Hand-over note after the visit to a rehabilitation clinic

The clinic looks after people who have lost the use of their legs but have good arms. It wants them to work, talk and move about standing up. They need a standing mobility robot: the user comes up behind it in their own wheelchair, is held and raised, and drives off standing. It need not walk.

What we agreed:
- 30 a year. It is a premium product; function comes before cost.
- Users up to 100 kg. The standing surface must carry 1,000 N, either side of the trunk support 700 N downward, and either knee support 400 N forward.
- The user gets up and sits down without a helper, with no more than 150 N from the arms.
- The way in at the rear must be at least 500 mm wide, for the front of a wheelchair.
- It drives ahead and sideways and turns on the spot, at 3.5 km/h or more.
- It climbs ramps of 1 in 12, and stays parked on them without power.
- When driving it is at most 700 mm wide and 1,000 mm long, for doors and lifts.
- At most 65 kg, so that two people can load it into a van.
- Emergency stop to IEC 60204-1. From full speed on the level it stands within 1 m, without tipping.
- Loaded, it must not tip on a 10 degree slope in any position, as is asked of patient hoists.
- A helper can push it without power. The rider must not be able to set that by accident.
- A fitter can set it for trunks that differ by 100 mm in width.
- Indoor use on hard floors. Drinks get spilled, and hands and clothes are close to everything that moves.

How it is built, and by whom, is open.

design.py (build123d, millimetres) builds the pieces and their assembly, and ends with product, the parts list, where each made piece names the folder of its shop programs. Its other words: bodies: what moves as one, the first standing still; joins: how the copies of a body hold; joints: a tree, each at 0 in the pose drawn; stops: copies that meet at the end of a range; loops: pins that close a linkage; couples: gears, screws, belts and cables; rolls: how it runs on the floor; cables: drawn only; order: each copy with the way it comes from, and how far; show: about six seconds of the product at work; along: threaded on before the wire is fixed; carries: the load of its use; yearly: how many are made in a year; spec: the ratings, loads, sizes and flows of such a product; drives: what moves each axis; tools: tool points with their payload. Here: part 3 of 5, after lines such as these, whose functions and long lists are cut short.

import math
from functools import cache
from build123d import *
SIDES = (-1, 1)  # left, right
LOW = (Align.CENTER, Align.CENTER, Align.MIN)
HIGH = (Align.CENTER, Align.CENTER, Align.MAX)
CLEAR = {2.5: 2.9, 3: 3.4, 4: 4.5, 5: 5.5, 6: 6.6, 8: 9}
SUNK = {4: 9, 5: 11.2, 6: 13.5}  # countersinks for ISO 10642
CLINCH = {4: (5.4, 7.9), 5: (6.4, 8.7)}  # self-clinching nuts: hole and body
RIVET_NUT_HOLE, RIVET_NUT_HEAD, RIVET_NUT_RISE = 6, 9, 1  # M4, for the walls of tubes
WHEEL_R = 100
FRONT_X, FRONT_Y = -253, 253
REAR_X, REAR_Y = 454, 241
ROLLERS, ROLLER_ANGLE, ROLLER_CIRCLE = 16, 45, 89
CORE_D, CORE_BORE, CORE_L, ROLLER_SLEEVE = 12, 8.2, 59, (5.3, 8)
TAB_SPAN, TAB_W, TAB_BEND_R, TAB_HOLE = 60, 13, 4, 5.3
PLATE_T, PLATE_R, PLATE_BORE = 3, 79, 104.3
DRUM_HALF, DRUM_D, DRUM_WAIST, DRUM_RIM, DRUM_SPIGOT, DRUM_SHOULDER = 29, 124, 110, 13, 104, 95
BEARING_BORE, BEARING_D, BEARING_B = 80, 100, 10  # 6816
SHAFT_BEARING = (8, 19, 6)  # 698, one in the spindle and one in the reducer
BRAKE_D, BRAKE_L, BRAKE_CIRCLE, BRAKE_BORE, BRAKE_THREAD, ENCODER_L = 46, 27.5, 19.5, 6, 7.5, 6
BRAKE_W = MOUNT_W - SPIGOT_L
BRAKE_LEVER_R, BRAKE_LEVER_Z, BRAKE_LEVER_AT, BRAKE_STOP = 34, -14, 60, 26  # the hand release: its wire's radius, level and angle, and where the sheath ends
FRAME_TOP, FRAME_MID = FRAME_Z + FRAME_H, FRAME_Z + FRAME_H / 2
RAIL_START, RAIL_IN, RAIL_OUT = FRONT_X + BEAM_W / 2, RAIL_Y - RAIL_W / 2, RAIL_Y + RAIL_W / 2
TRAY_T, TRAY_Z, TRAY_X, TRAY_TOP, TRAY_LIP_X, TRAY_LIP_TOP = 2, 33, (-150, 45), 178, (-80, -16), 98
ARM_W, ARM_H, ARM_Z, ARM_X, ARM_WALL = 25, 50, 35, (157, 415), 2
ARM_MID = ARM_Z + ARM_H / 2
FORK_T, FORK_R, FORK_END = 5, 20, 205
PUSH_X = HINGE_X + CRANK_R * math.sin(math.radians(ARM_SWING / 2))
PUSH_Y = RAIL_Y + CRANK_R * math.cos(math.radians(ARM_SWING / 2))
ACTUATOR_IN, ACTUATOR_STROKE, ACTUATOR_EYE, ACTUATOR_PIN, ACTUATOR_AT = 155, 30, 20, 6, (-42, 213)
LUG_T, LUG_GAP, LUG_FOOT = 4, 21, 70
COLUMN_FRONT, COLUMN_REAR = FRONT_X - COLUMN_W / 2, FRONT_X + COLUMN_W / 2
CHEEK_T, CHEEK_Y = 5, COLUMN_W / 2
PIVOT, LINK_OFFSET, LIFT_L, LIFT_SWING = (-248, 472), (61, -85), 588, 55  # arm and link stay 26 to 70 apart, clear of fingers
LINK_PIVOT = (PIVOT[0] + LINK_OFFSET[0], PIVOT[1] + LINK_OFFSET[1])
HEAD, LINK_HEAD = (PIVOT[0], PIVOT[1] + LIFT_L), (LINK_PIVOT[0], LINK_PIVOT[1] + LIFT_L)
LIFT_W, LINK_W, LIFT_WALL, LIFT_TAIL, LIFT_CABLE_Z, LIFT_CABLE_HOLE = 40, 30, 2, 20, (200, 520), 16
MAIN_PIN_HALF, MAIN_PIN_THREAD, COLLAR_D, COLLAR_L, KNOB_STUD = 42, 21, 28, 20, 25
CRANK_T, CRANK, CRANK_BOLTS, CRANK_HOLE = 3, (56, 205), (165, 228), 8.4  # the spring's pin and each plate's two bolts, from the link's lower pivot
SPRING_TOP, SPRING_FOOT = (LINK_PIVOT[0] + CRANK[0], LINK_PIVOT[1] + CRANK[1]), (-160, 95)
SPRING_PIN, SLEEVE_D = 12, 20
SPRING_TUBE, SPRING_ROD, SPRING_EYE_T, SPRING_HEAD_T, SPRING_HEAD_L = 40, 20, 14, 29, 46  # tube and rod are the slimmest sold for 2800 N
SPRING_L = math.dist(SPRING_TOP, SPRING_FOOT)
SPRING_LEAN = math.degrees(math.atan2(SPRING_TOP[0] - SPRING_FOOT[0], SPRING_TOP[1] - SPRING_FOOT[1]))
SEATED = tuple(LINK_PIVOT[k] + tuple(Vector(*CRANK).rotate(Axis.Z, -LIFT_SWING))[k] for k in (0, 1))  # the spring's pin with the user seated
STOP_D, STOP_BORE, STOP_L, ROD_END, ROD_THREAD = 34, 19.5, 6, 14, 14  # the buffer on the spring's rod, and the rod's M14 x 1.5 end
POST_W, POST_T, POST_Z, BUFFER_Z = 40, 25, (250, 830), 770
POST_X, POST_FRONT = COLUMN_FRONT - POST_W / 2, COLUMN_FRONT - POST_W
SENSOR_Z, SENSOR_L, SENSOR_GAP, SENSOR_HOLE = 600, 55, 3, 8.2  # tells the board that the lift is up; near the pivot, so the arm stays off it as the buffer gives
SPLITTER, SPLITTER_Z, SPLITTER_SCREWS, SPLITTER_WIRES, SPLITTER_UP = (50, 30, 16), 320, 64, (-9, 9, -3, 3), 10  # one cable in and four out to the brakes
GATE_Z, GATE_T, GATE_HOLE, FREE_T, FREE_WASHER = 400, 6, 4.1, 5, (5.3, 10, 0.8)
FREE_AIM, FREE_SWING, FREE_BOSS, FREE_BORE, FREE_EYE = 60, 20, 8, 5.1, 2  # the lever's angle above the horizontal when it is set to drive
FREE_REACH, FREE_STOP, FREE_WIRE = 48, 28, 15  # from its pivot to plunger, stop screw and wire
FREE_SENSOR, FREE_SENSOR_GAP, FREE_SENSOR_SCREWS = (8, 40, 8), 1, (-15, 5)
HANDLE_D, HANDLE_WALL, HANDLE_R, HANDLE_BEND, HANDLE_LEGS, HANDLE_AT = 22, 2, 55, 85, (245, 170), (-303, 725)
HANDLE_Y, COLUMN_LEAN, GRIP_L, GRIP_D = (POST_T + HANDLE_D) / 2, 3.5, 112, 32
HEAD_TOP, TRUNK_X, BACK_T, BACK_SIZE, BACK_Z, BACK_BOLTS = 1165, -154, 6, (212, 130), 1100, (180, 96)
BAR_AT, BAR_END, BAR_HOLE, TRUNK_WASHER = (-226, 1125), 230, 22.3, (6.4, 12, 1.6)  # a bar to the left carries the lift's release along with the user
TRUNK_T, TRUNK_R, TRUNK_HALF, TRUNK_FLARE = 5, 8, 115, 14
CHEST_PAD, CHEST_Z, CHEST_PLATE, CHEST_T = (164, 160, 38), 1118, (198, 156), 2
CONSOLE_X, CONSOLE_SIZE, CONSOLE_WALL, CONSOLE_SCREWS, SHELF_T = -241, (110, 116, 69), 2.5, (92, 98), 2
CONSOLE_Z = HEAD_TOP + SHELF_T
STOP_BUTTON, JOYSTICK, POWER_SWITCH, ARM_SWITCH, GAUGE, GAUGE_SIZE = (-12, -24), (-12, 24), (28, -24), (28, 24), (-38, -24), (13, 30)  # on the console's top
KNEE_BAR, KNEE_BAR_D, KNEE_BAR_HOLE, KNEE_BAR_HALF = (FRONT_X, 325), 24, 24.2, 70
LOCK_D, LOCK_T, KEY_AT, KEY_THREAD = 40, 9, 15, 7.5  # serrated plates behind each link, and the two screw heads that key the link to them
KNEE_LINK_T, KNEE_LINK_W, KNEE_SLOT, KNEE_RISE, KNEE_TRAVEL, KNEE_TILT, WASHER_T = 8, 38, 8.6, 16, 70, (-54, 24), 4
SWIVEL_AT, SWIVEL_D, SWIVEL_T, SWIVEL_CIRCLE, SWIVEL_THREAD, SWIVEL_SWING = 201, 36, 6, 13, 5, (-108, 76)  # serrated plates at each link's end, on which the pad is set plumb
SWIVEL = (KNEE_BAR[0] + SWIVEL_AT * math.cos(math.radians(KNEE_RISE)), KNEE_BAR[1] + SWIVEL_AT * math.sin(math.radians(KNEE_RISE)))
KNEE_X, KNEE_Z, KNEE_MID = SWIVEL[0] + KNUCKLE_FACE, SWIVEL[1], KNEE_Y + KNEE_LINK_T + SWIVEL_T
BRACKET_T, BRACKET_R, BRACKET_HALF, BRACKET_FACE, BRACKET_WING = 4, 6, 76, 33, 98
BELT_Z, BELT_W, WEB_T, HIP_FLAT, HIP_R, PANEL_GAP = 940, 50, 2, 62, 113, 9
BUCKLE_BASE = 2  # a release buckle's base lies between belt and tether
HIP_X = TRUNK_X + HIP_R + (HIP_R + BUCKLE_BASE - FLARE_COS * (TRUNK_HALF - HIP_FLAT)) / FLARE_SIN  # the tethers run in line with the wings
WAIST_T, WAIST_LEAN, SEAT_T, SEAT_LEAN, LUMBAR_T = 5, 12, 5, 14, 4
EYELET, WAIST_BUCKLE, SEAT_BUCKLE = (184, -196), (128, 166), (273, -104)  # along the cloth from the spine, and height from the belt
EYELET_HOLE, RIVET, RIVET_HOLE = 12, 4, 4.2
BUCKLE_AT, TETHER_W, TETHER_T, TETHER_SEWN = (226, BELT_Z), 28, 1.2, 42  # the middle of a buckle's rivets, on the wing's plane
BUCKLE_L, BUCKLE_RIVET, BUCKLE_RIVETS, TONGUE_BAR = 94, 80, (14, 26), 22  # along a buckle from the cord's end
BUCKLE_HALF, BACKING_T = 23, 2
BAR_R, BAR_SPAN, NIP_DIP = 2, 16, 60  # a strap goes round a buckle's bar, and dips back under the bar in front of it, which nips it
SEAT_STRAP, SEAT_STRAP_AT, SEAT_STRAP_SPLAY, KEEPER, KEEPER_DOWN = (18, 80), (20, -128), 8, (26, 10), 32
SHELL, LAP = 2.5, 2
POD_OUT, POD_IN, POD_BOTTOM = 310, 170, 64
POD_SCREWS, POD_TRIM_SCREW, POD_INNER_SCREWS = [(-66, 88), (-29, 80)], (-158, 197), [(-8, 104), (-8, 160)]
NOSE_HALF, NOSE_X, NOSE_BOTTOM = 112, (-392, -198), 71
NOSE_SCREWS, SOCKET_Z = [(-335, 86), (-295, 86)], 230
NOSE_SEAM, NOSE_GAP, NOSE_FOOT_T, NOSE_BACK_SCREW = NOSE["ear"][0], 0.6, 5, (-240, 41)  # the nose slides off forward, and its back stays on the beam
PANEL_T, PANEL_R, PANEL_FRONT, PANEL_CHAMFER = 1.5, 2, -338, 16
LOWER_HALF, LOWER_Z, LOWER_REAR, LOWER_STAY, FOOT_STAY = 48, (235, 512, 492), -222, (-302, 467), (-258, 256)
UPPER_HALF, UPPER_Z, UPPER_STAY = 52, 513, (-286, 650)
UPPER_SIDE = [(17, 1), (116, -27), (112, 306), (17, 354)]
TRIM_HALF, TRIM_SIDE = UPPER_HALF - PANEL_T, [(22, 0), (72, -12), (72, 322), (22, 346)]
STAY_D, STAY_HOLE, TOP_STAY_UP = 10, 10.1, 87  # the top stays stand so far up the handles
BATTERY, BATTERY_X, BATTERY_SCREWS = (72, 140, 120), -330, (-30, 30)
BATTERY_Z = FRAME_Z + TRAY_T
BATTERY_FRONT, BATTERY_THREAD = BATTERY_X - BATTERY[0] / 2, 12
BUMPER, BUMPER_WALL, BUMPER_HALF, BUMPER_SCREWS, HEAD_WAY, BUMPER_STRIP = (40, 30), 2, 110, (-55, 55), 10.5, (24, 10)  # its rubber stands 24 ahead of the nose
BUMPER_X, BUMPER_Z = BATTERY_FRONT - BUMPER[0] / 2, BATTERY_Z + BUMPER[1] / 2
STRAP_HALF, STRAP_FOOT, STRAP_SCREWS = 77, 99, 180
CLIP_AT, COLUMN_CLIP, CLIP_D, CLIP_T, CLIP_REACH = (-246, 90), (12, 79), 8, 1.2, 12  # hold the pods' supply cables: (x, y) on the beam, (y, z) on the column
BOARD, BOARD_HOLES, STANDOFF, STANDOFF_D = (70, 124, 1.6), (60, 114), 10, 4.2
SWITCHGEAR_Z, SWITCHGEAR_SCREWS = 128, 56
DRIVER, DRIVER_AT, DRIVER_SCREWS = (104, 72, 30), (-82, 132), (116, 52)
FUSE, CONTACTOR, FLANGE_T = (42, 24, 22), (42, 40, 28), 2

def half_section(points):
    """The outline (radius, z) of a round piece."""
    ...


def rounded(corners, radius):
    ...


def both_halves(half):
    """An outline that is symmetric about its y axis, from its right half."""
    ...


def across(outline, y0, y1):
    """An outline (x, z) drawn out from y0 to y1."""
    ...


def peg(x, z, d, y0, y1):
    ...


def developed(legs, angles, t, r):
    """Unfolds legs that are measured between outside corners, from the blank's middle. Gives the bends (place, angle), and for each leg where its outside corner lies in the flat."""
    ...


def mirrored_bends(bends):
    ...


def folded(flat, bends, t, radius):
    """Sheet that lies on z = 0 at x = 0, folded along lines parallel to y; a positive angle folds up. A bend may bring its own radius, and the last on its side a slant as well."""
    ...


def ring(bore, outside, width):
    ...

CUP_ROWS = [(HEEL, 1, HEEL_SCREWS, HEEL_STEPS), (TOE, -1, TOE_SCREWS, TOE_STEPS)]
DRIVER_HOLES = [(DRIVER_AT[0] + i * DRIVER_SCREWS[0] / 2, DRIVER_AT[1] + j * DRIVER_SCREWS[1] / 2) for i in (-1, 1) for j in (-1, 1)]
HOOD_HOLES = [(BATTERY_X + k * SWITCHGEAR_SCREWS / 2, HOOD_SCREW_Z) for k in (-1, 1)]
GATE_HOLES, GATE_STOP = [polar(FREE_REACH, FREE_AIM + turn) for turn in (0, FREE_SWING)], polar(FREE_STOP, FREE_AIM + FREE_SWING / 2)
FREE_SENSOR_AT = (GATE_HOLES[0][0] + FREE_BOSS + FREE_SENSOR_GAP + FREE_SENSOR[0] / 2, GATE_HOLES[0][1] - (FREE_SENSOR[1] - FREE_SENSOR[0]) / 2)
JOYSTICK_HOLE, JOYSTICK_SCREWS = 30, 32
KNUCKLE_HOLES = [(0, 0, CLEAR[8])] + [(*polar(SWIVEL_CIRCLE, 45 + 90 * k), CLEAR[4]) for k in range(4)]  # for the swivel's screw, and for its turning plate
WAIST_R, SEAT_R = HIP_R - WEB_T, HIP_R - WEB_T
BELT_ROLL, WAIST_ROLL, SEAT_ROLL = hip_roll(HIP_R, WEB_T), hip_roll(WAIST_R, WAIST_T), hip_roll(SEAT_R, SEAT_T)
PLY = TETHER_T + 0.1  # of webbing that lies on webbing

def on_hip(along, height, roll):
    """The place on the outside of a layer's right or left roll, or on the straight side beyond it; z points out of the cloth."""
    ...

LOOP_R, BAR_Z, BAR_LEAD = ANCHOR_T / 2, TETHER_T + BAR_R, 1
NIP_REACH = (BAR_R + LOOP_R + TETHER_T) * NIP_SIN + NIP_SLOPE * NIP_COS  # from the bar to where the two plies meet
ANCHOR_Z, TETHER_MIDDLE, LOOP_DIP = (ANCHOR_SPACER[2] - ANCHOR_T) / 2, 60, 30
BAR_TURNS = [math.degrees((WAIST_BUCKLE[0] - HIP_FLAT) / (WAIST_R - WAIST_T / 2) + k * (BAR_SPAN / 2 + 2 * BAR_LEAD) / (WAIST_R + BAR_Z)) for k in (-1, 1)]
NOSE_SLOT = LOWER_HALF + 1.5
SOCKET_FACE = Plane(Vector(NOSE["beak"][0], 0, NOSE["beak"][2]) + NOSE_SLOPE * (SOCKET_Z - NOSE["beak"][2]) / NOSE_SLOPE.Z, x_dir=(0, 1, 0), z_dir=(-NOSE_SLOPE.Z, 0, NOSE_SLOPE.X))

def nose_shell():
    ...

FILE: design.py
def make_nose_back():
    """Two wings on a foot that reaches round the column."""
    (x, y), rear, wide, rib = NOSE_BACK_SCREW, NOSE_X[1], NOSE_SLOT + 14, 3
    with BuildPart() as back:
        add(nose_shell())
        split(bisect_by=Plane.YZ.offset(NOSE_SEAM - SHELL))
        for s in SIDES:  # ways for the pods' cables
            add(across([(-400, 0), (0, 0), (0, 90), (-400, 90)], *sorted((s * wide, s * 200))), mode=Mode.SUBTRACT)
        with BuildSketch(Plane.XY.offset(FRAME_TOP)):
            half = [(COLUMN_REAR + 6, y - 8), (x - 7, y - 8), (x - 7, NOSE_SLOT + rib), (COLUMN_REAR, wide), (rear - 3.5, wide), (rear, NOSE_SLOT + rib)]
            Polygon(*half, *[(u, -v) for u, v in half[::-1]], align=None)
            with Locations((x, y), (x, -y)):
                Circle(CLEAR[4] / 2 + 0.25, mode=Mode.SUBTRACT)  # takes up the print's shrinkage
        extrude(amount=NOSE_FOOT_T, dir=(0, 0, 1))
        with Locations((x, y, FRAME_TOP), (x, -y, FRAME_TOP)):
            Cylinder(RIVET_NUT_HEAD / 2 + 0.5, RIVET_NUT_RISE, align=LOW, mode=Mode.SUBTRACT)
        for s in SIDES:
            add(across([(x, FRAME_TOP + 1), (rear - 1, FRAME_TOP + 1), (rear - 1, 190)], *sorted((s * NOSE_SLOT, s * (NOSE_SLOT + rib)))))
    return back.part


def panel_bends(half):
    return developed([half - PANEL_CHAMFER, PANEL_CHAMFER * math.sqrt(2)], [45, 45], PANEL_T, PANEL_R)


def lower_cover_flat():
    side = lambda x, z: (panel_bends(LOWER_HALF)[1][2] + x - PANEL_FRONT - PANEL_CHAMFER, z - LOWER_Z[0])
    both = lambda points: [(s * side(*p)[0], side(*p)[1]) for s in SIDES for p in points]
    with BuildSketch() as flat:
        add(rounded(both_halves([side(LOWER_REAR, LOWER_Z[0]), side(LOWER_REAR, LOWER_Z[2]), side(PANEL_FRONT + PANEL_CHAMFER + 6, LOWER_Z[1])]), 3))
        for points, d in (([LOWER_STAY, FOOT_STAY], CLEAR[4]), ([PIVOT], COLLAR_D + 2)):
            with Locations(*both(points)):
                Circle(d / 2, mode=Mode.SUBTRACT)
        with Locations(*both([(LOWER_REAR, KNEE_BAR[1])])):  # open to the rear: the cover slides on past the knee bar
            SlotCenterToCenter(2 * (LOWER_REAR - KNEE_BAR[0]), KNEE_BAR_D + 2, mode=Mode.SUBTRACT)
        drive, free = [Vector(FREE_WIRE - u, GATE_Z + v - LOWER_Z[0]) for u, v in GATE_HOLES]
        SlotCenterPoint((drive + free) / 2, free, PLUNGER_KNOB + 2, mode=Mode.SUBTRACT)  # passes the freewheel's knob
    return flat.sketch


def make_lower_cover():
    with BuildPart() as cover:
        add(folded(lower_cover_flat(), mirrored_bends(panel_bends(LOWER_HALF)[0]), PANEL_T, PANEL_R))
    return cover.part


UPPER_PLACE = Location((PANEL_FRONT, 0, UPPER_Z)) * Rotation(0, -COLUMN_LEAN, 0)  # it leans forward with the handles
TOP_STAY = (HANDLE_AT[0] - TOP_STAY_UP * math.sin(math.radians(COLUMN_LEAN)), HANDLE_AT[1] + TOP_STAY_UP * math.cos(math.radians(COLUMN_LEAN)))
UPPER_HOLES = [(p.X, p.Z) for p in [(UPPER_PLACE.inverse() * Location((x, 0, z))).position for x, z in (UPPER_STAY, TOP_STAY)]]


def column_trim_flat():
    """The upper cover's front; its sides reach under the two panels."""
    side = lambda depth, height: (panel_bends(TRIM_HALF)[1][2] + depth - PANEL_CHAMFER, height)
    with BuildSketch() as flat:
        add(rounded(both_halves([side(*corner) for corner in TRIM_SIDE]), 3))
        with Locations(*[(s * side(*place)[0], place[1]) for s in SIDES for place in UPPER_HOLES]):
            Circle(CLEAR[4] / 2, mode=Mode.SUBTRACT)
    return flat.sketch


def make_column_trim():
    with BuildPart() as trim:
        add(folded(column_trim_flat(), mirrored_bends(panel_bends(TRIM_HALF)[0]), PANEL_T, PANEL_R))
    return trim.part


def make_upper_panel():
    with BuildPart() as panel:
        extrude(rounded(UPPER_SIDE, 3), PANEL_T, dir=(0, 0, 1))
        with Locations(*UPPER_HOLES):
            Hole(CLEAR[4] / 2)
    return panel.part


# ---------------------------------------------------------------- bought parts, to their catalogue sizes

CAP_HEADS = {3: (5.5, 3, 2.5), 4: (7, 4, 3), 5: (8.5, 5, 4), 8: (13, 8, 6)}  # ISO 4762: across, high, key
BUTTON_HEADS = {2.5: (4.7, 1.4, 1.5), 3: (5.7, 1.65, 2), 4: (7.6, 2.2, 2.5), 5: (9.5, 2.75, 3), 6: (10.5, 3.3, 4), 8: (14, 4.4, 5)}  # ISO 7380


def socket_screw(profile, key, top, depth):
    with BuildPart() as screw:
        revolve(half_section(profile), Axis.Z)
        with BuildSketch(Plane.XY.offset(top)):
            RegularPolygon(key / 2, 6, major_radius=False)
        extrude(amount=-depth, mode=Mode.SUBTRACT)
    return screw.part


def make_cap_screw(d, length):
    head, high, key = CAP_HEADS[d]
    return socket_screw([(0, -length), (d / 2, -length), (d / 2, 0), (head / 2, 0), (head / 2, high), (0, high)], key, high, high / 2)


def make_button_screw(d, length):
    head, high, key = BUTTON_HEADS[d]
    return socket_screw([(0, -length), (d / 2, -length), (d / 2, 0), (head / 2, 0), (head / 2, 0.3 * high), (0.4 * head, 0.7 * high), (0.24 * head, high), (0, high)], key, high, 0.6 * high)


def make_countersunk_screw(length):
    """ISO 10642, M5."""
    return socket_screw([(0, -length), (5 / 2, -length), (5 / 2, 5 / 2 - SUNK[5] / 2), (SUNK[5] / 2, 0), (0, 0)], 3, 0, 2.2)


SHOULDER_L = 6


def make_shoulder_screw():
    """5 x 6, M4; its shoulder seats on z = 0."""
    top = SHOULDER_L + 4
    return socket_screw([(0, -8), (4 / 2, -8), (4 / 2, -2), (1.5, -2), (1.5, 0), (5 / 2, 0), (5 / 2, SHOULDER_L), (4.5, SHOULDER_L), (4.5, top), (0, top)], 2.5, top, 2)


def make_tapping_screw():
    with BuildPart() as screw:
        revolve(half_section([(0, -9.5), (1.75, -6.7), (1.75, 0), (3.3, 0), (3.3, 1.7), (2.2, 2.9), (0, 2.9)]), Axis.Z)
    return screw.part


AXLE_GRIP = TAB_SPAN + 2 * PLATE_T


def make_roller_sleeve():
    """The axle clamps it between two tabs, so that they brace each other."""
    return ring(*ROLLER_SLEEVE, TAB_SPAN)


def make_thin_nut():
    """ISO 4035, M8."""
    with BuildPart() as nut:
        with BuildSketch():
            RegularPolygon(13 / 2, 6, major_radius=False)
            Circle(8 / 2, mode=Mode.SUBTRACT)
        extrude(amount=4)
    return nut.part


def make_lock_nut(d):
    flats, high = {5: (8, 6.2), 6: (10, 7)}[d]
    with BuildPart() as nut:
        with BuildSketch():
            RegularPolygon(flats / 2, 6, major_radius=False)
        extrude(amount=0.75 * high)
        Cylinder(0.46 * flats, high, align=LOW)
        Hole(d / 2)
    return nut.part


def make_washer():
    """DIN 6340."""
    return ring(8.4, 23, WASHER_T)


def make_lock_plate(keyed):
    """Its face of 60 radial teeth lies on z = 0 and is drawn flat."""
    with BuildPart() as plate:
        add(ring(8.4, LOCK_D, LOCK_T))
        if keyed:
            with Locations(*[(k * KEY_AT, 0, LOCK_T) for k in (-1, 1)]):
                Cylinder(5 / 2, KEY_THREAD, align=HIGH, mode=Mode.SUBTRACT)
    return plate.part


def make_swivel_plate(tapped):
    """Its face of 60 radial teeth lies on z = 0 and is drawn flat."""
    with BuildPart() as plate:
        add(ring(8.4, SWIVEL_D, SWIVEL_T))
        if tapped:
            with Locations(*[(x, y, SWIVEL_T) for x, y, _ in KNUCKLE_HOLES[1:]]):
                Cylinder(4 / 2, SWIVEL_THREAD, align=HIGH, mode=Mode.SUBTRACT)
    return plate.part

def make_grommet(hole, panel):
    """The panel's outer face lies on z = 0."""
    with BuildPart() as grommet:
        for z, lip in ((1, 2.5), (-panel - 1, 1.5)):
            with Locations((0, 0, z)):
                Cylinder(hole / 2 + lip, 2)
        fillet(grommet.edges(), 0.8)
        Cylinder(hole / 2, panel, align=HIGH)
        Hole(hole / 2 - 2)
    return grommet.part


def make_cable_clip():
    """A P-clip; the cable runs along y, and the screw stands at +x."""
    r = CLIP_D / 2 + CLIP_T
    with BuildPart() as clip:
        with BuildSketch(Plane.XZ):
            with Locations((0, r)):
                Circle(r)
            Rectangle(CLIP_REACH + 5, 2 * CLIP_T, align=(Align.MIN, Align.MIN))
            with Locations((0, r)):
                Circle(CLIP_D / 2, mode=Mode.SUBTRACT)
        extrude(amount=5, both=True)
        with Locations((CLIP_REACH, 0)):
            Hole(4.4 / 2)
    return clip.part


def make_clinch_nut(d):
    """Its shank points down into the sheet."""
    shank, body = CLINCH[d]
    with BuildPart() as nut:
        revolve(half_section([(d / 2, 2), (body / 2, 2), (body / 2, 0), (shank / 2, 0), (shank / 2, -0.9), (d / 2, -0.9)]), Axis.Z)
    return nut.part


def make_rivet_nut():
    """Its head lies on z = 0; the collar that forms behind the wall is left out."""
    r, head = RIVET_NUT_HOLE / 2, RIVET_NUT_HEAD / 2
    with BuildPart() as nut:
        revolve(half_section([(2.35, RIVET_NUT_RISE), (head, RIVET_NUT_RISE), (head, 0), (r, 0), (r, -9.6), (r - 0.4, -10), (2, -10), (2, -5.5), (2.35, -5.5)]), Axis.Z)
    return nut.part


def make_standoff():
    return ring(3, STANDOFF_D, STANDOFF)


def make_circlip(groove, thickness, width):
    """DIN 471, sprung into its groove."""
    with BuildPart() as clip:
        with BuildSketch():
            with Locations((0, 0.2 * width)):
                Circle(groove / 2 + 0.8 * width)
            with Locations(*[(s * 3.6, -groove / 2 - 1) for s in SIDES]):
                Circle(2.2)
                Circle(0.8, mode=Mode.SUBTRACT)
            Circle(groove / 2, mode=Mode.SUBTRACT)
            Rectangle(3.4, groove, align=(Align.CENTER, Align.MAX), mode=Mode.SUBTRACT)
        extrude(amount=thickness)
    return clip.part


def make_e_clip(groove, outside, thickness):
    with BuildPart() as clip:
        add(ring(groove, outside, thickness))
        Box(outside, 0.83 * groove, thickness, align=(Align.MIN, Align.CENTER, Align.MIN), mode=Mode.SUBTRACT)
    return clip.part


def make_flanged_bush(bore, outside, length, flange, thickness):
    with BuildPart() as bush:
        revolve(half_section([(bore / 2, thickness), (flange / 2, thickness), (flange / 2, 0), (outside / 2, 0), (outside / 2, thickness - length), (bore / 2, thickness - length)]), Axis.Z)
    return bush.part


def make_wheel_bearing_inner():
    return ring(BEARING_BORE, 87, BEARING_B)


def make_wheel_bearing_outer():
    with BuildPart() as outer:
        add(ring(93, BEARING_D, BEARING_B))
        with Locations((0, 0, 0.5)):  # balls and seals
            add(ring(87.1, 93, BEARING_B - 1))
    return outer.part


def make_shaft_bearing_inner():
    return ring(SHAFT_BEARING[0], 11.5, SHAFT_BEARING[2])


def make_shaft_bearing_outer():
    with BuildPart() as outer:
        add(ring(15.5, *SHAFT_BEARING[1:]))
        with Locations((0, 0, 0.3)):
            add(ring(11.6, 15.5, SHAFT_BEARING[2] - 0.6))
    return outer.part


ACTUATOR_L = math.dist(ACTUATOR_AT, (PUSH_X, PUSH_Y))
ACTUATOR_MOTOR, ACTUATOR_GEAR = 38, (14, 44)


def make_actuator_case():
    """The rear pin lies along y, the tube along z, the motor at -x."""
    low, high = ACTUATOR_GEAR
    with BuildPart() as case:
        with BuildSketch(Plane.XY.offset(low)):
            with Locations((-ACTUATOR_MOTOR / 2, 0)):
                SlotCenterToCenter(ACTUATOR_MOTOR, ACTUATOR_MOTOR + 6)
        extrude(amount=high - low)
        Box(ACTUATOR_EYE, ACTUATOR_EYE, low, align=LOW)
        Cylinder(ACTUATOR_EYE / 2, ACTUATOR_EYE, rotation=(90, 0, 0))
        Cylinder(3.1, ACTUATOR_EYE, rotation=(90, 0, 0), mode=Mode.SUBTRACT)
        with Locations((0, 0, high)):
            Cylinder(33 / 2, ACTUATOR_IN - 30 - high, align=LOW)
            Cylinder(ACTUATOR_EYE / 2 + 0.1, ACTUATOR_IN, align=LOW, mode=Mode.SUBTRACT)
        with Locations((-ACTUATOR_MOTOR, 0, high)):
            Cylinder(ACTUATOR_MOTOR / 2 - 2, 58, align=LOW)
        with Locations((-ACTUATOR_MOTOR, 0, low)):
            Cylinder(5, 11, align=HIGH)  # cable gland
    return case.part


def make_actuator_rod():
    """About the front pin."""
    with BuildPart() as rod:
        with Locations((0, 0, ACTUATOR_EYE / 2)):
            Cylinder(ACTUATOR_EYE / 2, ACTUATOR_IN + ACTUATOR_EYE / 2 - ACTUATOR_GEAR[1], align=HIGH)
        chamfer(rod.edges().group_by(Axis.Z)[-1], 2)
        Cylinder(3.1, 2 * ACTUATOR_EYE, rotation=(90, 0, 0), mode=Mode.SUBTRACT)
    return rod.part


VALVE_PIVOT, VALVE_LEVER, BOWDEN_STOP, SPRING_HEAD_W = (-12, -18), 28, -50, 34  # from the head's eye; the lever gears the wire down 40:12 to the valve's pin


def make_spring_tube():
    """About its eye; with the user seated its end meets the seat stop."""
    r, foot, top = SPRING_TUBE / 2, 20, math.dist(SEATED, SPRING_FOOT) - SPRING_HEAD_L - STOP_L
    with BuildPart() as tube:
        revolve(half_section([(0, foot), (r - 2, foot), (r, foot + 2), (r, top - 2), (r - 2, top), (SPRING_ROD / 2 + 0.05, top),
                              (SPRING_ROD / 2 + 0.05, top - 30), (r - 2, top - 30), (r - 2, foot + 8), (0, foot + 8)]), Axis.Z)
        with BuildSketch(Plane.XZ):
            Circle(12)
            Rectangle(18, foot + 1, align=(Align.CENTER, Align.MIN))
            Circle(SPRING_PIN / 2 + 0.05, mode=Mode.SUBTRACT)
        extrude(amount=SPRING_EYE_T / 2, both=True)
    return tube.part


def make_spring_rod():
    """About the eye of its release head."""
    with BuildPart() as rod:
        with Locations((0, 0, -SPRING_HEAD_L)):
            Cylinder(SPRING_ROD / 2, 180, align=HIGH)
            Cylinder(ROD_END / 2, ROD_THREAD, align=LOW)
    return rod.part


def make_spring_head():
    """About its eye; it screws on the rod, and has a stop for the cable's sheath."""
    with BuildPart() as head:
        with Locations((0, 0, 13)):
            Box(SPRING_HEAD_W, SPRING_HEAD_T, SPRING_HEAD_L + 13, align=HIGH)
        fillet(head.edges().filter_by(Axis.Y).group_by(Axis.Z)[-1], 10)
        with Locations((0, 0, VALVE_PIVOT[1] + 5)):
            Box(SPRING_HEAD_W, 8.6, 18, align=HIGH, mode=Mode.SUBTRACT)
        with Locations((0, 0, BOWDEN_STOP + 10)):
            Box(VALVE_LEVER + 5, 10, 4, align=(Align.MIN, Align.CENTER, Align.MAX))
            with Locations((VALVE_LEVER, 0)):
                Cylinder(4, 10, align=HIGH)
                Cylinder(1, 10, align=HIGH, mode=Mode.SUBTRACT)
        with Locations((0, 0, -SPRING_HEAD_L)):
            Cylinder(ROD_END / 2, ROD_THREAD + 2, align=LOW, mode=Mode.SUBTRACT)
        add([peg(0, 0, SPRING_PIN + 0.1, -20, 20), peg(*VALVE_PIVOT, 4.1, -20, 20)], mode=Mode.SUBTRACT)
    return head.part


def make_seat_stop():
    """A buffer on the rod, under the release head."""
    return ring(STOP_BORE, STOP_D, STOP_L)


def make_spring_lever():
    x, z = VALVE_PIVOT
    with BuildPart() as lever:
        with Locations((x - 3, 0, z)):
            Box(VALVE_LEVER - x + 7, 8, 4, align=(Align.MIN, Align.CENTER, Align.CENTER))
        add(peg(x, z, 4, -SPRING_HEAD_T / 2, SPRING_HEAD_T / 2))
    return lever.part


KNOB_D, KNOB_H = 40, 26


def make_star_knob():
    """DIN 6336, with its stud."""
    with BuildPart() as knob:
        with BuildSketch(Plane.XY.offset(KNOB_H / 2)) as star:
            Circle(KNOB_D / 2)
            with PolarLocations(KNOB_D * 0.56, 7):
                Circle(KNOB_D * 0.15, mode=Mode.SUBTRACT)
            fillet(star.vertices(), 2.4)
        extrude(amount=KNOB_H / 2 - 3)
        Cylinder(7, KNOB_H / 2, align=LOW)
        Cylinder(8 / 2, KNOB_STUD, align=HIGH)
    return knob.part


def make_knob_cap():
    with BuildPart() as cap:
        with Locations((0, 0, KNOB_H - 3)):
            Cylinder(11, 12, align=LOW)
        fillet(cap.edges().group_by(Axis.Z)[-1], 8)
    return cap.part


LEVER_L, LEVER_STUD = 78, 40


def make_clamping_lever():
    with BuildPart() as lever:
        for x, z, w, h in [(0, 22, 13.6, 11), (0.3 * LEVER_L, 27, 12, 9), (0.65 * LEVER_L, 38, 14, 10), (LEVER_L, 42.5, 15, 9)]:
            with BuildSketch(Plane((x, 0, z), x_dir=(0, 1, 0), z_dir=(1, 0, 0))):
                Ellipse(w / 2, h / 2)
        loft()
        revolve(half_section([(0, -LEVER_STUD), (4, -LEVER_STUD), (4, 0), (8, 0), (8, 8), (11, 8), (9.7, 29.5), (8.2, 31), (0, 31)]), Axis.Z)
    return lever.part


EYE_RING, EYE_WIRE, EYE_Z, EYE_THREAD, ANCHOR_THREAD = 28, 6, 17, 13, 22


def make_eye_bolt(length):
    """The ring lies in the xz plane."""
    with BuildPart() as bolt:
        revolve(half_section([(0, -length), (3, -length), (3, 0), (8.5, 0), (8.5, 2.5), (2, 6), (0, 6)]), Axis.Z)
        with Locations(Location((0, 0, EYE_Z), (90, 0, 0))):
            Torus((EYE_RING - EYE_WIRE) / 2, EYE_WIRE / 2)
    return bolt.part


BUFFER_H = PIVOT[0] - LIFT_W / 2 - COLUMN_FRONT


def make_buffer():
    """Self-adhesive, from z = 0 down."""
    with BuildPart() as buffer:
        Cone(8.4, 10, BUFFER_H, align=HIGH)
    return buffer.part


def make_grip():
    """Its closed end lies on the tube's end, at z = 0."""
    r = GRIP_D / 2
    with BuildPart() as grip:
        revolve(half_section([(0, 0), (HANDLE_D / 2, 0), (HANDLE_D / 2, 4 - GRIP_L), (r + 1, 4 - GRIP_L), (r + 1, 9 - GRIP_L), (r - 1.5, 12 - GRIP_L), (r, -GRIP_L / 2), (r - 1.5, -8),
                              (r + 1, -5), (r + 1, 1), (r - 2, 4), (7, 4), (6, 3), (0, 3)]), Axis.Z)
    return grip.part


def make_bar_plug():
    """Its head lies on the tube's end, at z = 0; its ribs are drawn pressed flat."""
    r, bore = HANDLE_D / 2, HANDLE_D / 2 - HANDLE_WALL
    with BuildPart() as plug:
        revolve(half_section([(0, 3), (r - 2, 3), (r, 1.5), (r, 0), (bore, 0), (bore, -12), (bore - 2, -12), (bore - 2, 0), (0, 0)]), Axis.Z)
    return plug.part


def make_post_plug():
    """Its head lies on the tube's end, at z = 0; its ribs are drawn pressed flat."""
    with BuildPart() as plug:
        with BuildSketch():
            RectangleRounded(POST_W, POST_T, LIFT_WALL + 1)
        extrude(amount=5)
        fillet(plug.edges().group_by(Axis.Z)[-1], 2)
        with BuildSketch():
            RectangleRounded(POST_W - 2 * LIFT_WALL, POST_T - 2 * LIFT_WALL, 1)
            Rectangle(POST_W - 4 * LIFT_WALL, POST_T - 4 * LIFT_WALL, mode=Mode.SUBTRACT)
        extrude(amount=-13)
    return plug.part


RELEASE_AT, RELEASE_SWING = -GRIP_L - 8, 20  # along the handle from its end
RELEASE_PIVOT, RELEASE_WIRE, RELEASE_BARREL = 21, 56, -26  # in front of the handle
RELEASE_PULL = math.radians(RELEASE_WIRE - RELEASE_PIVOT)  # of wire, for each degree: 12.2 in all, which is 3.7 at the valve's pin, and 3.1 with 2 lost in the sheath
CATCH_AT, CATCH_PIN, CATCH_DEPTH, CATCH_TRAVEL, CATCH_BOSS = (37, 2), 4, 4, 5, 19
RELEASE_HALF = 5


def make_release_clamp():
    """About the handle; the lever stands at +x, the cable leaves toward -z, and the catch stands at -y."""
    with BuildPart() as clamp:
        Cylinder(HANDLE_D / 2 + 3, 16)
        add(across([(10, 8), (44, 8), (48, -8), (RELEASE_WIRE + 6, -8), (RELEASE_WIRE + 6, -16), (22, -16), (10, -8)], -9, 9))
        add(peg(*CATCH_AT, 10, -CATCH_BOSS, 0))
        with Locations((14.2, 0, 0)):
            Box(40, 2 * RELEASE_HALF + 0.4, 16, align=(Align.MIN, Align.CENTER, Align.CENTER), mode=Mode.SUBTRACT)
        with Locations((RELEASE_WIRE, 0, -8)):
            Cylinder(3.5, -8 - RELEASE_BARREL, align=HIGH)
            Cylinder(1, 30, align=HIGH, mode=Mode.SUBTRACT)
        Hole(HANDLE_D / 2)
        add([peg(RELEASE_PIVOT, 0, 5.1, -10, 10), peg(*CATCH_AT, CATCH_PIN + 0.1, -CATCH_BOSS, 0)], mode=Mode.SUBTRACT)
    return clamp.part


def make_release_lever():
    with BuildPart() as lever:
        with BuildSketch(Plane.XZ):
            add(rounded([(RELEASE_PIVOT + x, z) for x, z in [(-5, -5), (40, -5), (42, 30), (46, 100), (38, 100), (33, 34), (22, 10), (-5, 5)]], 3))
        extrude(amount=RELEASE_HALF, both=True)
        add(peg(RELEASE_PIVOT, 0, 5, -9, 9))
        add(peg(*CATCH_AT, CATCH_PIN + 0.2, -RELEASE_HALF, CATCH_DEPTH + 0.5 - RELEASE_HALF), mode=Mode.SUBTRACT)
    return lever.part


def make_release_catch():
    """From its tip. Its own spring keeps it in the lever, which stays shut until the other hand lifts the knob."""
    r, seat = CATCH_PIN / 2, CATCH_BOSS - RELEASE_HALF + CATCH_DEPTH
    with BuildPart() as catch:
        revolve(half_section([(0, 0), (r - 0.3, 0), (r, 0.3), (r, seat), (5, seat), (5, seat + 8), (10, seat + 12), (10, seat + 15), (7, seat + 17), (0, seat + 17)]), Axis.Z)
    return catch.part


PLUNGER_PIN, PLUNGER_TRAVEL, PLUNGER_THREAD, PLUNGER_HEX, PLUNGER_KNOB, PLUNGER_KNOB_H = 4, 4, 15, (10, 5), 18, 17


def make_plunger_body():
    """M8 x 1; its hexagon stands on z = 0."""
    with BuildPart() as body:
        Cylinder(8 / 2, PLUNGER_THREAD, align=HIGH)
        with BuildSketch():
            RegularPolygon(PLUNGER_HEX[0] / 2, 6, major_radius=False)
        extrude(amount=PLUNGER_HEX[1])
        Hole(PLUNGER_PIN / 2 + 0.03)
    return body.part


def make_plunger_pin():
    pin, tip, low, r = PLUNGER_PIN / 2, -PLUNGER_THREAD - PLUNGER_TRAVEL, PLUNGER_HEX[1] + 0.3, PLUNGER_KNOB / 2
    with BuildPart() as plunger:
        with BuildSketch(Plane.XZ):
            with BuildLine():
                neck = Spline((0.62 * r, low), (0.94 * r, low + 0.55 * PLUNGER_KNOB_H), tangents=((-0.1, 1), (1, 0.9)))
                rim = ThreePointArc(neck @ 1, (r, low + 0.65 * PLUNGER_KNOB_H), (0.93 * r, low + 0.76 * PLUNGER_KNOB_H))
                crown = Spline(rim @ 1, (0, low + PLUNGER_KNOB_H), tangents=((-0.6, 0.5), (-1, 0)))
                Polyline(crown @ 1, (0, tip), (pin - 0.3, tip), (pin, tip + 0.3), (pin, low), neck @ 0)
            make_face()
        revolve(axis=Axis.Z)
    return plunger.part


def make_freewheel_sensor():
    """Its sensing face is on its side, at the +y end."""
    with BuildPart() as sensor:
        Box(*FREE_SENSOR, align=LOW)
        with Locations(*[(0, y) for y in FREE_SENSOR_SCREWS]):
            Hole(3.2 / 2)
    return sensor.part


def make_bumper_strip():
    """A D section along z; its flat back lies on x = 0."""
    width, depth = BUMPER_STRIP
    with BuildPart() as strip:
        with BuildSketch():
            Rectangle(depth, width, align=(Align.MAX, Align.CENTER))
        extrude(amount=2 * BUMPER_HALF)
        fillet(strip.edges().filter_by(Axis.Z).group_by(Axis.X)[0], depth - 1)
    return strip.part


def make_battery():
    """Its two terminals face the rear."""
    with BuildPart() as battery:
        Box(*BATTERY, align=LOW)
        fillet(battery.edges().filter_by(Axis.Z), 5)
        with Locations(*[(BATTERY[0] / 2, s * 48, 92) for s in SIDES]):
            Box(12, 22, 30)  # keyed plugs
        with Locations(*[(-BATTERY[0] / 2, y, BUMPER_Z - BATTERY_Z) for y in BATTERY_SCREWS]):
            Cylinder(5 / 2, BATTERY_THREAD, rotation=(0, 90, 0), align=LOW, mode=Mode.SUBTRACT)
    return battery.part


def flanged_unit(size, screws, holes):
    """A box on a flange with holes for M4 screws, from z = 0 up."""
    with BuildPart() as unit:
        with BuildSketch():
            RectangleRounded(screws[0] + 12, max(size[1], screws[1] + 12), 3)
            with GridLocations(*screws, 2, holes // 2):
                Circle(CLEAR[4] / 2, mode=Mode.SUBTRACT)
        extrude(amount=FLANGE_T)
        Box(*size, align=LOW)
    return unit.part


def make_driver():
    with BuildPart() as driver:
        add(flanged_unit(DRIVER, DRIVER_SCREWS, 4))
        with Locations((0, 0, DRIVER[2])):
            with GridLocations(0, 8, 1, 8):
                Box(DRIVER[0], 4, 6, align=HIGH, mode=Mode.SUBTRACT)  # cooling ribs
    return driver.part


def make_fuse_holder():
    return flanged_unit(FUSE, (SWITCHGEAR_SCREWS, 0), 2)


def make_contactor():
    return flanged_unit(CONTACTOR, (SWITCHGEAR_SCREWS, 0), 2)


SLIDE_X, SLIDE_L = -6, 12


def make_splitter():
    """The lever's cable comes in at +x, and the brakes' cables leave at -x."""
    length, width, _ = SPLITTER
    with BuildPart() as splitter:
        add(flanged_unit(SPLITTER, (SPLITTER_SCREWS, 0), 2))
        with Locations((0, 0, SPLITTER_UP)):
            Box(length - 12, width - 4, 8, mode=Mode.SUBTRACT)
            with Locations((length / 2, 0), *[(-length / 2, y) for y in SPLITTER_WIRES]):
                Cylinder(1, 14, rotation=(0, 90, 0), mode=Mode.SUBTRACT)
    return splitter.part


def make_splitter_slide():
    with BuildPart() as slide:
        with Locations((SLIDE_X, 0, SPLITTER_UP)):
            Box(SLIDE_L, SPLITTER[1] - 4.4, 7.6)
    return slide.part


def make_lift_sensor():
    """From its sensing face down."""
    with BuildPart() as sensor:
        Cylinder(8 / 2, SENSOR_L, align=HIGH)
    return sensor.part


def make_cable_tie():
    """Round the link and the release cable on its side; the cable lies toward -x. Its band is thin, to leave room for fingers."""
    loop = lambda half: [(half, -half), (half, half), (-half, half), (-half - 6, 0), (-half, -half)]
    with BuildPart() as tie:
        with BuildSketch():
            add(rounded(loop(LINK_W / 2 + 1), LIFT_WALL + 2))
            add(rounded(loop(LINK_W / 2), LIFT_WALL + 1), mode=Mode.SUBTRACT)
        extrude(amount=1.25, both=True)
        with Locations((LINK_W / 2 + 0.6, 0)):
            Box(4, 5, 5, align=(Align.MIN, Align.CENTER, Align.CENTER))
    return tie.part


SOCKET_L = 11.5


def make_charge_socket():
    """GX16; its flange lies behind the panel."""
    with BuildPart() as socket:
        revolve(half_section([(0, -7.5), (8, -7.5), (8, -2.5), (9.5, -2.5), (9.5, 0), (8, 0), (8, SOCKET_L), (6.6, SOCKET_L), (6.6, 1), (0, 1)]), Axis.Z)
        with PolarLocations(3.8, 3, 30):
            Cylinder(1, 19)
    return socket.part


def make_socket_nut():
    with BuildPart() as nut:
        with BuildSketch():
            RegularPolygon(9, 6, major_radius=False)
            Circle(8, mode=Mode.SUBTRACT)
        extrude(amount=2)
    return nut.part


def make_socket_cap():
    """From the socket's mouth."""
    with BuildPart() as cap:
        revolve(half_section([(0, 0), (7.9, 0), (7.9, -6), (9.6, -6), (9.6, 0.5), (8.6, 1.5), (0, 1.5)]), Axis.Z)
    return cap.part


STOP_TRAVEL, STOP_DEEP = 5, 47


def make_stop_body():
    with BuildPart() as body:
        revolve(half_section([(0, -13), (11, -13), (11, 0), (14.75, 0), (14.75, 11), (9.1, 11), (9.1, 2), (0, 2)]), Axis.Z)
    return body.part


def make_stop_head():
    with BuildPart() as head:
        with Locations((0, 0, 20)):
            Cylinder(15, 19, align=LOW)
            fillet(head.edges().group_by(Axis.Z)[-1], 9)
            Cylinder(9, 18 - STOP_TRAVEL, align=HIGH)
    return head.part


def make_stop_nut():
    return ring(22, 29, 6)


def make_stop_contacts():
    with BuildPart() as contacts:
        with Locations((0, 0, -13)):
            Box(29.5, 29.5, 6, align=HIGH)
            Box(20, 38, STOP_DEEP - 13, align=HIGH)
    return contacts.part


JOYSTICK_BODY, JOYSTICK_BALL, JOYSTICK_TILT = (40, 40, 30), 4, 18


def make_joystick_body():
    """Under the panel, from z = 0 down; its bezel stands in the panel's hole."""
    with BuildPart() as body:
        Box(*JOYSTICK_BODY, align=HIGH)
        Cylinder(JOYSTICK_HOLE / 2 - 0.2, JOYSTICK_BALL + 3, align=LOW)
        with Locations((0, 0, JOYSTICK_BALL)):
            Sphere(10.1, mode=Mode.SUBTRACT)
        with GridLocations(JOYSTICK_SCREWS, JOYSTICK_SCREWS, 2, 2):
            Cylinder(3 / 2, 8, align=HIGH, mode=Mode.SUBTRACT)
    return body.part


def make_joystick_stick():
    with BuildPart() as stick:
        revolve(half_section([(0, 0), (4, 0), (4, 18), (9, 22), (13, 44), (10, 50), (0, 52)]), Axis.Z)
        Sphere(10)
    return stick.part


def make_power_switch():
    with BuildPart() as switch:
        Box(19, 12.7, 11, align=HIGH)
        Box(7.8, 4.8, 17, align=HIGH)
        Box(21, 15, 2, align=LOW)
        add(across([(-8.3, 2), (8.3, 2), (8.3, 5), (-8.3, 3)], -5, 5))
    return switch.part


def barbs(length):
    """The two springy catches of a snap-in housing that is so long in x."""
    return [across([(s * length / 2, -CONSOLE_WALL), (s * (length / 2 + 0.6), -CONSOLE_WALL), (s * length / 2, -9)], -3, 3) for s in SIDES]


def make_arm_switch():
    """It springs back to its middle."""
    with BuildPart() as switch:
        Box(19, 12.7, 11, align=HIGH)
        Box(14, 4.8, 17, align=HIGH)
        Box(21, 15, 2, align=LOW)
        add([across([(-8.3, 2), (8.3, 2), (8.3, 5), (0, 3.5), (-8.3, 5)], -5, 5), *barbs(19)])
    return switch.part


def make_battery_gauge():
    with BuildPart() as gauge:
        Box(*GAUGE_SIZE, 14, align=HIGH)
        add(barbs(GAUGE_SIZE[1]), rotation=(0, 0, 90))
        Box(GAUGE_SIZE[0] + 3, GAUGE_SIZE[1] + 4, 2, align=LOW)
        with Locations((0, 0, 2)):
            Box(GAUGE_SIZE[0] - 2, GAUGE_SIZE[1] - 2, 0.5, align=HIGH, mode=Mode.SUBTRACT)
    return gauge.part


BUCKLE_CHEEK, BUCKLE_RAIL, NIP_BAR = TETHER_W / 2 + 0.5, 4, 7.5
TONGUE_Z = BUCKLE_BASE + ANCHOR_Z + BAR_R  # the level of its bar and blade
SOCKET_MOUTH, BLADE_T, BLADE_NECK, BLADE_HEAD, PAWL_PIVOT = 40, 3, (10, 51), (16, 60), (55, 13)  # the blade's neck and head: width, and where each ends
CORD_D, CORD_EYE = 6, (TONGUE_BAR - NIP_REACH - 2.5, TONGUE_Z + 8.5)


def adjuster_bars():
    """About the bar that the webbing goes round; the bar that nips it lies toward -x."""
    with BuildPart() as bars:
        with BuildSketch(Plane.XZ):
            Circle(BAR_R - 0.05)
            with Locations((LOOP_R - NIP_REACH - NIP_BAR / 2, PLY + LOOP_R - BAR_R)):
                SlotOverall(NIP_BAR - 0.1, 2 * LOOP_R - 0.1)
        extrude(amount=BUCKLE_CHEEK, both=True)
    return bars.part


def buckle_rails(start, end):
    with BuildPart() as rails:
        with BuildSketch():
            with Locations(((start + end) / 2, 0)):
                RectangleRounded(end - start, 2 * (BUCKLE_CHEEK + BUCKLE_RAIL), BUCKLE_RAIL - 1)
                Rectangle(end - start, 2 * BUCKLE_CHEEK, mode=Mode.SUBTRACT)
        extrude(amount=BAR_R + 0.7, both=True)
    return rails.part


def make_buckle_socket():
    """Along x from the cord's end: a base for the rivets, and a flat case with two pivots."""
    half, back = BUCKLE_CHEEK + 3, BLADE_HEAD[1] + 7
    with BuildPart() as socket:
        with BuildSketch():
            add(rounded([(SOCKET_MOUTH, -half), (62, -half), (66, -BUCKLE_HALF), (BUCKLE_L, -BUCKLE_HALF), (BUCKLE_L, BUCKLE_HALF), (66, BUCKLE_HALF), (62, half), (SOCKET_MOUTH, half)], 3))
            with Locations((BUCKLE_RIVET, 0)):
                with GridLocations(*BUCKLE_RIVETS, 2, 2):
                    Circle(RIVET / 2, mode=Mode.SUBTRACT)
        extrude(amount=BUCKLE_BASE, dir=(0, 0, 1))
        with BuildSketch(Plane.XY.offset(BUCKLE_BASE)):
            add(rounded([(SOCKET_MOUTH, -half), (58, -half), (back, -7), (back, 7), (58, half), (SOCKET_MOUTH, half)], 3))
        extrude(amount=2 * (TONGUE_Z - BUCKLE_BASE), dir=(0, 0, 1))
        with BuildSketch(Plane.XY.offset(TONGUE_Z)):
            Rectangle(2 * back, 2 * half)
            with Locations((BLADE_HEAD[1] + 0.5, 0)):
                Rectangle(10, 12, align=(Align.MIN, Align.CENTER), mode=Mode.SUBTRACT)
            with Locations(*[(PAWL_PIVOT[0], s * PAWL_PIVOT[1]) for s in SIDES]):
                Circle(4 / 2, mode=Mode.SUBTRACT)
        extrude(amount=BLADE_T / 2 + 0.1, both=True, mode=Mode.SUBTRACT)
    return socket.part


def make_buckle_pawl():
    """Its claw lies behind the blade's head; pinched together, the two pawls let the tongue go."""
    neck, claw = BLADE_NECK[0] / 2 + 0.2, BLADE_NECK[1]
    with BuildPart() as pawl:
        with BuildSketch():
            Polygon((claw - 5, neck), (claw, neck), (claw, BLADE_HEAD[0] / 2 + 0.3), (60, BLADE_HEAD[0] / 2 + 1), (69, 24), (66, 29), (58, 27), (claw - 7, 19), align=None)
            with Locations(PAWL_PIVOT):
                Circle(4.1 / 2, mode=Mode.SUBTRACT)
        extrude(amount=BLADE_T / 2, both=True)
    return pawl.part


def make_buckle_tongue():
    """The adjuster for the tether, an eye for the cord, and the blade."""
    (neck, claw), (head, tip) = BLADE_NECK, BLADE_HEAD
    with BuildPart() as tongue:
        with Locations((0, 0, TONGUE_Z)):
            add(buckle_rails(TONGUE_BAR + LOOP_R - NIP_REACH - NIP_BAR, SOCKET_MOUTH - 0.3))
            with Locations((TONGUE_BAR, 0)):
                add(adjuster_bars())
            with Locations((SOCKET_MOUTH - 0.3, 0)):
                Box(10, 2 * BUCKLE_CHEEK, 2 * BAR_R, align=(Align.MAX, Align.CENTER, Align.CENTER))
        with BuildSketch(Plane.XY.offset(TONGUE_Z)):
            half = [(SOCKET_MOUTH - 2, -neck / 2), (claw, -neck / 2), (claw, -head / 2), (claw + 2, -head / 2), (tip, -2)]
            Polygon(*half, *[(x, -y) for x, y in half[::-1]], align=None)
        extrude(amount=BLADE_T / 2, both=True)
        with BuildSketch(Plane.YZ.offset(CORD_EYE[0])):
            with Locations((0, CORD_EYE[1])):
                Circle(CORD_D / 2 + 4)
                Circle(CORD_D / 2 + 0.5, mode=Mode.SUBTRACT)
        extrude(amount=1.5, both=True)
    return tongue.part


SLEEVE_AT, SLEEVE_L = 52, 28  # from the anchor


def make_tether_sleeve():
    """Round the tether and its folded tail, along x; the tether lies on z = 0."""
    stack = 2 * PLY + 3 * TETHER_T + 4 * LOOP_R
    with BuildPart() as sleeve:
        with BuildSketch(Plane.YZ):
            with Locations((0, stack / 2)):
                RectangleRounded(TETHER_W + 3, stack + 2, 1.5)
                RectangleRounded(TETHER_W + 1, stack, 0.5, mode=Mode.SUBTRACT)
        extrude(amount=SLEEVE_L)
    return sleeve.part


def make_rivet(grip):
    """As set, with a round head at each end."""
    with BuildPart() as dome:
        with Locations((0, 0, -1.35)):
            Sphere(3.75)
        split(bisect_by=Plane.XY)
    with BuildPart() as rivet:
        Cylinder(RIVET / 2, grip, align=HIGH)
        with Locations(Plane.XY, Plane.YX.offset(grip)):
            add(dome.part)
    return rivet.part


def make_ladder_buckle():
    """Midway between its two inner bars: one takes a sewn loop, and the other the strap that is drawn."""
    half = BAR_SPAN / 2 + NIP_REACH - LOOP_R + NIP_BAR
    with BuildPart() as buckle:
        add(buckle_rails(-half, half))
        with PolarLocations(-BAR_SPAN / 2, 2):
            add(adjuster_bars())
    return buckle.part


EYELET_GRIP = SEAT_T + WEB_T


def make_eyelet():
    r = EYELET_HOLE / 2
    with BuildPart() as eyelet:
        revolve(half_section([(r - 0.5, -EYELET_GRIP - 1), (r, -EYELET_GRIP - 1), (r, 0), (11, 0), (10, 1.6), (r + 1, 2), (r - 0.5, 1)]), Axis.Z)
    return eyelet.part


def make_eyelet_washer():
    return ring(EYELET_HOLE, 22, 0.5)


def make_strap_button():
    with BuildPart() as button:
        revolve(half_section([(0, -BRACKET_T), (2, -BRACKET_T), (2, 0), (6, 0), (6, 1.5), (3, 2.5), (3, 9), (6.5, 10.5), (5, 13), (0, 14)]), Axis.Z)
    return button.part


# ---------------------------------------------------------------- where the pieces go

REAR, FRONT, RIGHT, LEFT, UP, DOWN = (1, 0, 0), (-1, 0, 0), (0, 1, 0), (0, -1, 0), (0, 0, 1), (0, 0, -1)
FLIP = Rotation(180, 0, 0)


def at(origin, z=UP, x=None):
    """A place whose z and x point these ways."""
    return Plane(origin, x_dir=x or (RIGHT if z[0] else REAR), z_dir=z).location


def sideways(point, s, y):
    """At (x, z) on one side; z points outward."""
    return at((point[0], s * y, point[1]), (0, s, 0))


def upright(point, s, y, t):
    """A plate that is drawn as seen from the left, from y outward on one side."""
    return at((point[0], y + t if s > 0 else -y, point[1]), LEFT)


def level(point, s, z, t):
    """A plate that is drawn for the right side, from z up; on the left it lies turned over."""
    return at((point[0], s * point[1], z if s > 0 else z + t), (0, 0, s))


def around(radius, count, z, start=0):
    return [Rotation(0, 0, start + 360 * k / count) * Pos(radius, 0, z) for k in range(count)]


def grid(size):
    return [(i * size[0] / 2, j * size[1] / 2) for i in SIDES for j in SIDES]


WHEELS = ["front left", "front right", "rear left", "rear right"]
HANDS = [1, -1, -1, 1]  # like hands on the diagonals
HUBS = [at((x, s * y, WHEEL_R), (0, s, 0), inward) for x, y, inward in ((FRONT_X, FRONT_Y, REAR), (REAR_X, REAR_Y, FRONT)) for s in SIDES]
PLATE_SIDES = [Pos(0, 0, DRUM_HALF), FLIP * Pos(0, 0, DRUM_HALF)]
ROLLER_PLACES = [hub * seat * Rotation(-hand * ROLLER_ANGLE, 0, 0) for hub, hand in zip(HUBS, HANDS) for seat in around(ROLLER_CIRCLE, ROLLERS, 0)]
ENCODER_W = BRAKE_W - BRAKE_L
BRAKE_SIDES = [-1, 1, 1, -1]  # the side of its lever on which a brake takes the cable
BRAKES = [hub * Pos(0, 0, BRAKE_W) * Rotation(0, 0, -(side + 1) * BRAKE_LEVER_AT) for hub, side in zip(HUBS, BRAKE_SIDES)]  # each with its lever up
CUPS = [(x + way * dx, s * y) for (x, y), way, screws, _ in CUP_ROWS for s in SIDES for dx in screws]
FORK_TOP, LUG_TOP, LUG_LEVELS = ARM_Z + ARM_H + FORK_T, ARM_MID + LUG_GAP / 2 + LUG_T, (ARM_MID - LUG_GAP / 2 - LUG_T, ARM_MID + LUG_GAP / 2)
ACTUATOR_WAYS = [Vector(PUSH_X - ACTUATOR_AT[0], s * (PUSH_Y - ACTUATOR_AT[1]), 0).normalized() for s in SIDES]
ACTUATORS = [at((ACTUATOR_AT[0], s * ACTUATOR_AT[1], ARM_MID), tuple(way), (s * way.Y, -s * way.X, 0)) for s, way in zip(SIDES, ACTUATOR_WAYS)]
ACTUATOR_PINS = [Pos(x, s * y, LUG_TOP) for x, y in (ACTUATOR_AT, (PUSH_X, PUSH_Y)) for s in SIDES]
DRIVERS = [sideways(DRIVER_AT, s, RAIL_OUT + TRAY_T) for s in SIDES]
SWITCHGEAR = [sideways((BATTERY_X, SWITCHGEAR_Z), s, STRAP_HALF) for s in SIDES]
CLIPS = [at((CLIP_AT[0], s * CLIP_AT[1], FRAME_TOP + RIVET_NUT_RISE), UP, (0, s, 0)) for s in SIDES] + [at((COLUMN_FRONT - RIVET_NUT_RISE, *COLUMN_CLIP), FRONT, UP)]
NOSE_FEET = [Pos(NOSE_BACK_SCREW[0], s * NOSE_BACK_SCREW[1], FRAME_TOP) for s in SIDES]
SPLITTER_PLACE = at((POST_FRONT - RIVET_NUT_RISE, 0, SPLITTER_Z), FRONT, UP)
GATE = at((POST_FRONT, FREE_WIRE, GATE_Z), FRONT, LEFT)
FREEWHEEL = GATE * Pos(0, 0, GATE_T + FREE_WASHER[2]) * Rotation(0, 0, FREE_AIM)
PLUNGER, FREE_SENSOR_PLACE = FREEWHEEL * Pos(FREE_REACH, 0, PLUNGER_THREAD), GATE * Pos(*FREE_SENSOR_AT, GATE_T)
SPLITTER_FEET = [SPLITTER_PLACE * Pos(k * SPLITTER_SCREWS / 2, 0) for k in (-1, 1)]
RIVET_NUTS = NOSE_FEET + [place * Pos(CLIP_REACH, 0, -RIVET_NUT_RISE) for place in CLIPS] + [place * Pos(0, 0, -RIVET_NUT_RISE) for place in SPLITTER_FEET]
SENSOR = at((PIVOT[0] - LIFT_W / 2 - SENSOR_GAP, 0, SENSOR_Z), REAR)
# Clinch nuts stand on the far side of the sheet from their screws
TRAY_NUTS = [place for s in SIDES for place in ([sideways(p, s, RAIL_OUT) * FLIP for p in DRIVER_HOLES] + [sideways(p, s, RAIL_OUT + TRAY_T) for p in POD_INNER_SCREWS] +
                                                [sideways(p, s, POD_OUT - SHELL - TRAY_T) * FLIP for p in POD_SCREWS])]
NOSE_NUTS = [sideways(p, s, NOSE_HALF - SHELL - TRAY_T) * FLIP for s in SIDES for p in NOSE_SCREWS]
SWITCHGEAR_NUTS = [place * Pos(k * SWITCHGEAR_SCREWS / 2, 0, -TRAY_T) * FLIP for place in SWITCHGEAR for k in (-1, 1)]

HOOD_NUTS = [sideways(p, s, STRAP_HALF - TRAY_T) * FLIP for s in SIDES for p in HOOD_HOLES]
SOCKET = SOCKET_FACE.location * Pos(0, 0, -SHELL)
PIVOTS = [PIVOT, HEAD, LINK_PIVOT, LINK_HEAD]
CHEEK_OUT = CHEEK_Y + CHEEK_T
SPRING = Pos(SPRING_FOOT[0], 0, SPRING_FOOT[1]) * Rotation(0, SPRING_LEAN, 0)
SPRING_HEAD, CRANK_OUT = SPRING * Pos(0, 0, SPRING_L), LINK_W / 2 + CRANK_T
SPRING_PINS = [sideways(SPRING_TOP, -1, CRANK_OUT), sideways(SPRING_FOOT, -1, CHEEK_OUT)]
HANDLES = [Pos(HANDLE_AT[0], s * HANDLE_Y, HANDLE_AT[1]) * Rotation(0, -COLUMN_LEAN, 0) * Rotation(0, 0, 90 * s) for s in SIDES]
HANDLE_ENDS = [place * Pos(HANDLE_R, 0, HANDLE_LEGS[0]) * Rotation(0, HANDLE_BEND, 0) * Pos(-HANDLE_R, 0, HANDLE_LEGS[1]) for place in HANDLES]
BAR = at((BAR_AT[0], -BAR_END, BAR_AT[1]), LEFT, FRONT)
RELEASE = BAR * Pos(0, 0, RELEASE_AT)
CATCH = RELEASE * Pos(CATCH_AT[0], CATCH_DEPTH - RELEASE_HALF, CATCH_AT[1]) * Rotation(90, 0, 0)
FACING_REAR = at((0, 0, 0), REAR)  # for pieces that are folded back from a front face
CHEST_X = TRUNK_X + TRUNK_T + CHEST_T
CONSOLE_TOP = Pos(CONSOLE_X, 0, CONSOLE_Z + CONSOLE_SIZE[2])
STOP_PLACE, STICK_PLACE = CONSOLE_TOP * Pos(*STOP_BUTTON), CONSOLE_TOP * Pos(*JOYSTICK, -CONSOLE_WALL)
LOCKS = [sideways(KNEE_BAR, s, KNEE_BAR_HALF + LOCK_T) * Rotation(0, 0, -s * KNEE_RISE) for s in SIDES]
SWIVELS = [sideways(SWIVEL, s, KNEE_MID) for s in SIDES]
BRACKETS = [Pos(KNEE_X, s * KNEE_MID, KNEE_Z) for s in SIDES]
LEVER_DROP = (65, 70)
HIPS = at((0, 0, 0), FRONT, LEFT)
WAIST = Pos(HIP_X - WEB_T - 1.7, 0, BELT_Z + PANEL_GAP) * Rotation(0, -WAIST_LEAN, 0) * HIPS
SEAT = Pos(HIP_X - WEB_T - 1.9, 0, BELT_Z - PANEL_GAP) * Rotation(0, SEAT_LEAN, 0) * HIPS
EYELETS = [SEAT * on_hip(-s * EYELET[0], EYELET[1], SEAT_ROLL) * Pos(0, 0, WEB_T) for s in SIDES]
WAIST_ADJUSTERS = [WAIST * on_hip(-s * (HIP_FLAT + math.radians(BAR_TURNS[1]) * (WAIST_R - WAIST_T / 2)), WAIST_BUCKLE[1], WAIST_ROLL) * Rotation(0, 0, 90 + 90 * s) * Pos(BAR_LEAD, 0) for s in SIDES]
SEAT_BUCKLES = [SEAT * on_hip(-s * SEAT_BUCKLE[0], SEAT_BUCKLE[1], SEAT_ROLL) * Rotation(0, 0, 90) for s in SIDES]
LADDERS = ([WAIST * on_hip(-s * WAIST_BUCKLE[0], WAIST_BUCKLE[1], WAIST_ROLL) * Pos(0, 0, math.sqrt((WAIST_R + BAR_Z) ** 2 - (BAR_SPAN / 2) ** 2) - WAIST_R) for s in SIDES] +
           [place * Pos(0, 0, BAR_Z) for place in SEAT_BUCKLES])
SEAT_STRAPS = [SEAT * Pos(s * SEAT_STRAP_AT[0], SEAT_STRAP_AT[1], -WEB_T) * Rotation(0, 0, s * SEAT_STRAP_SPLAY) for s in SIDES]
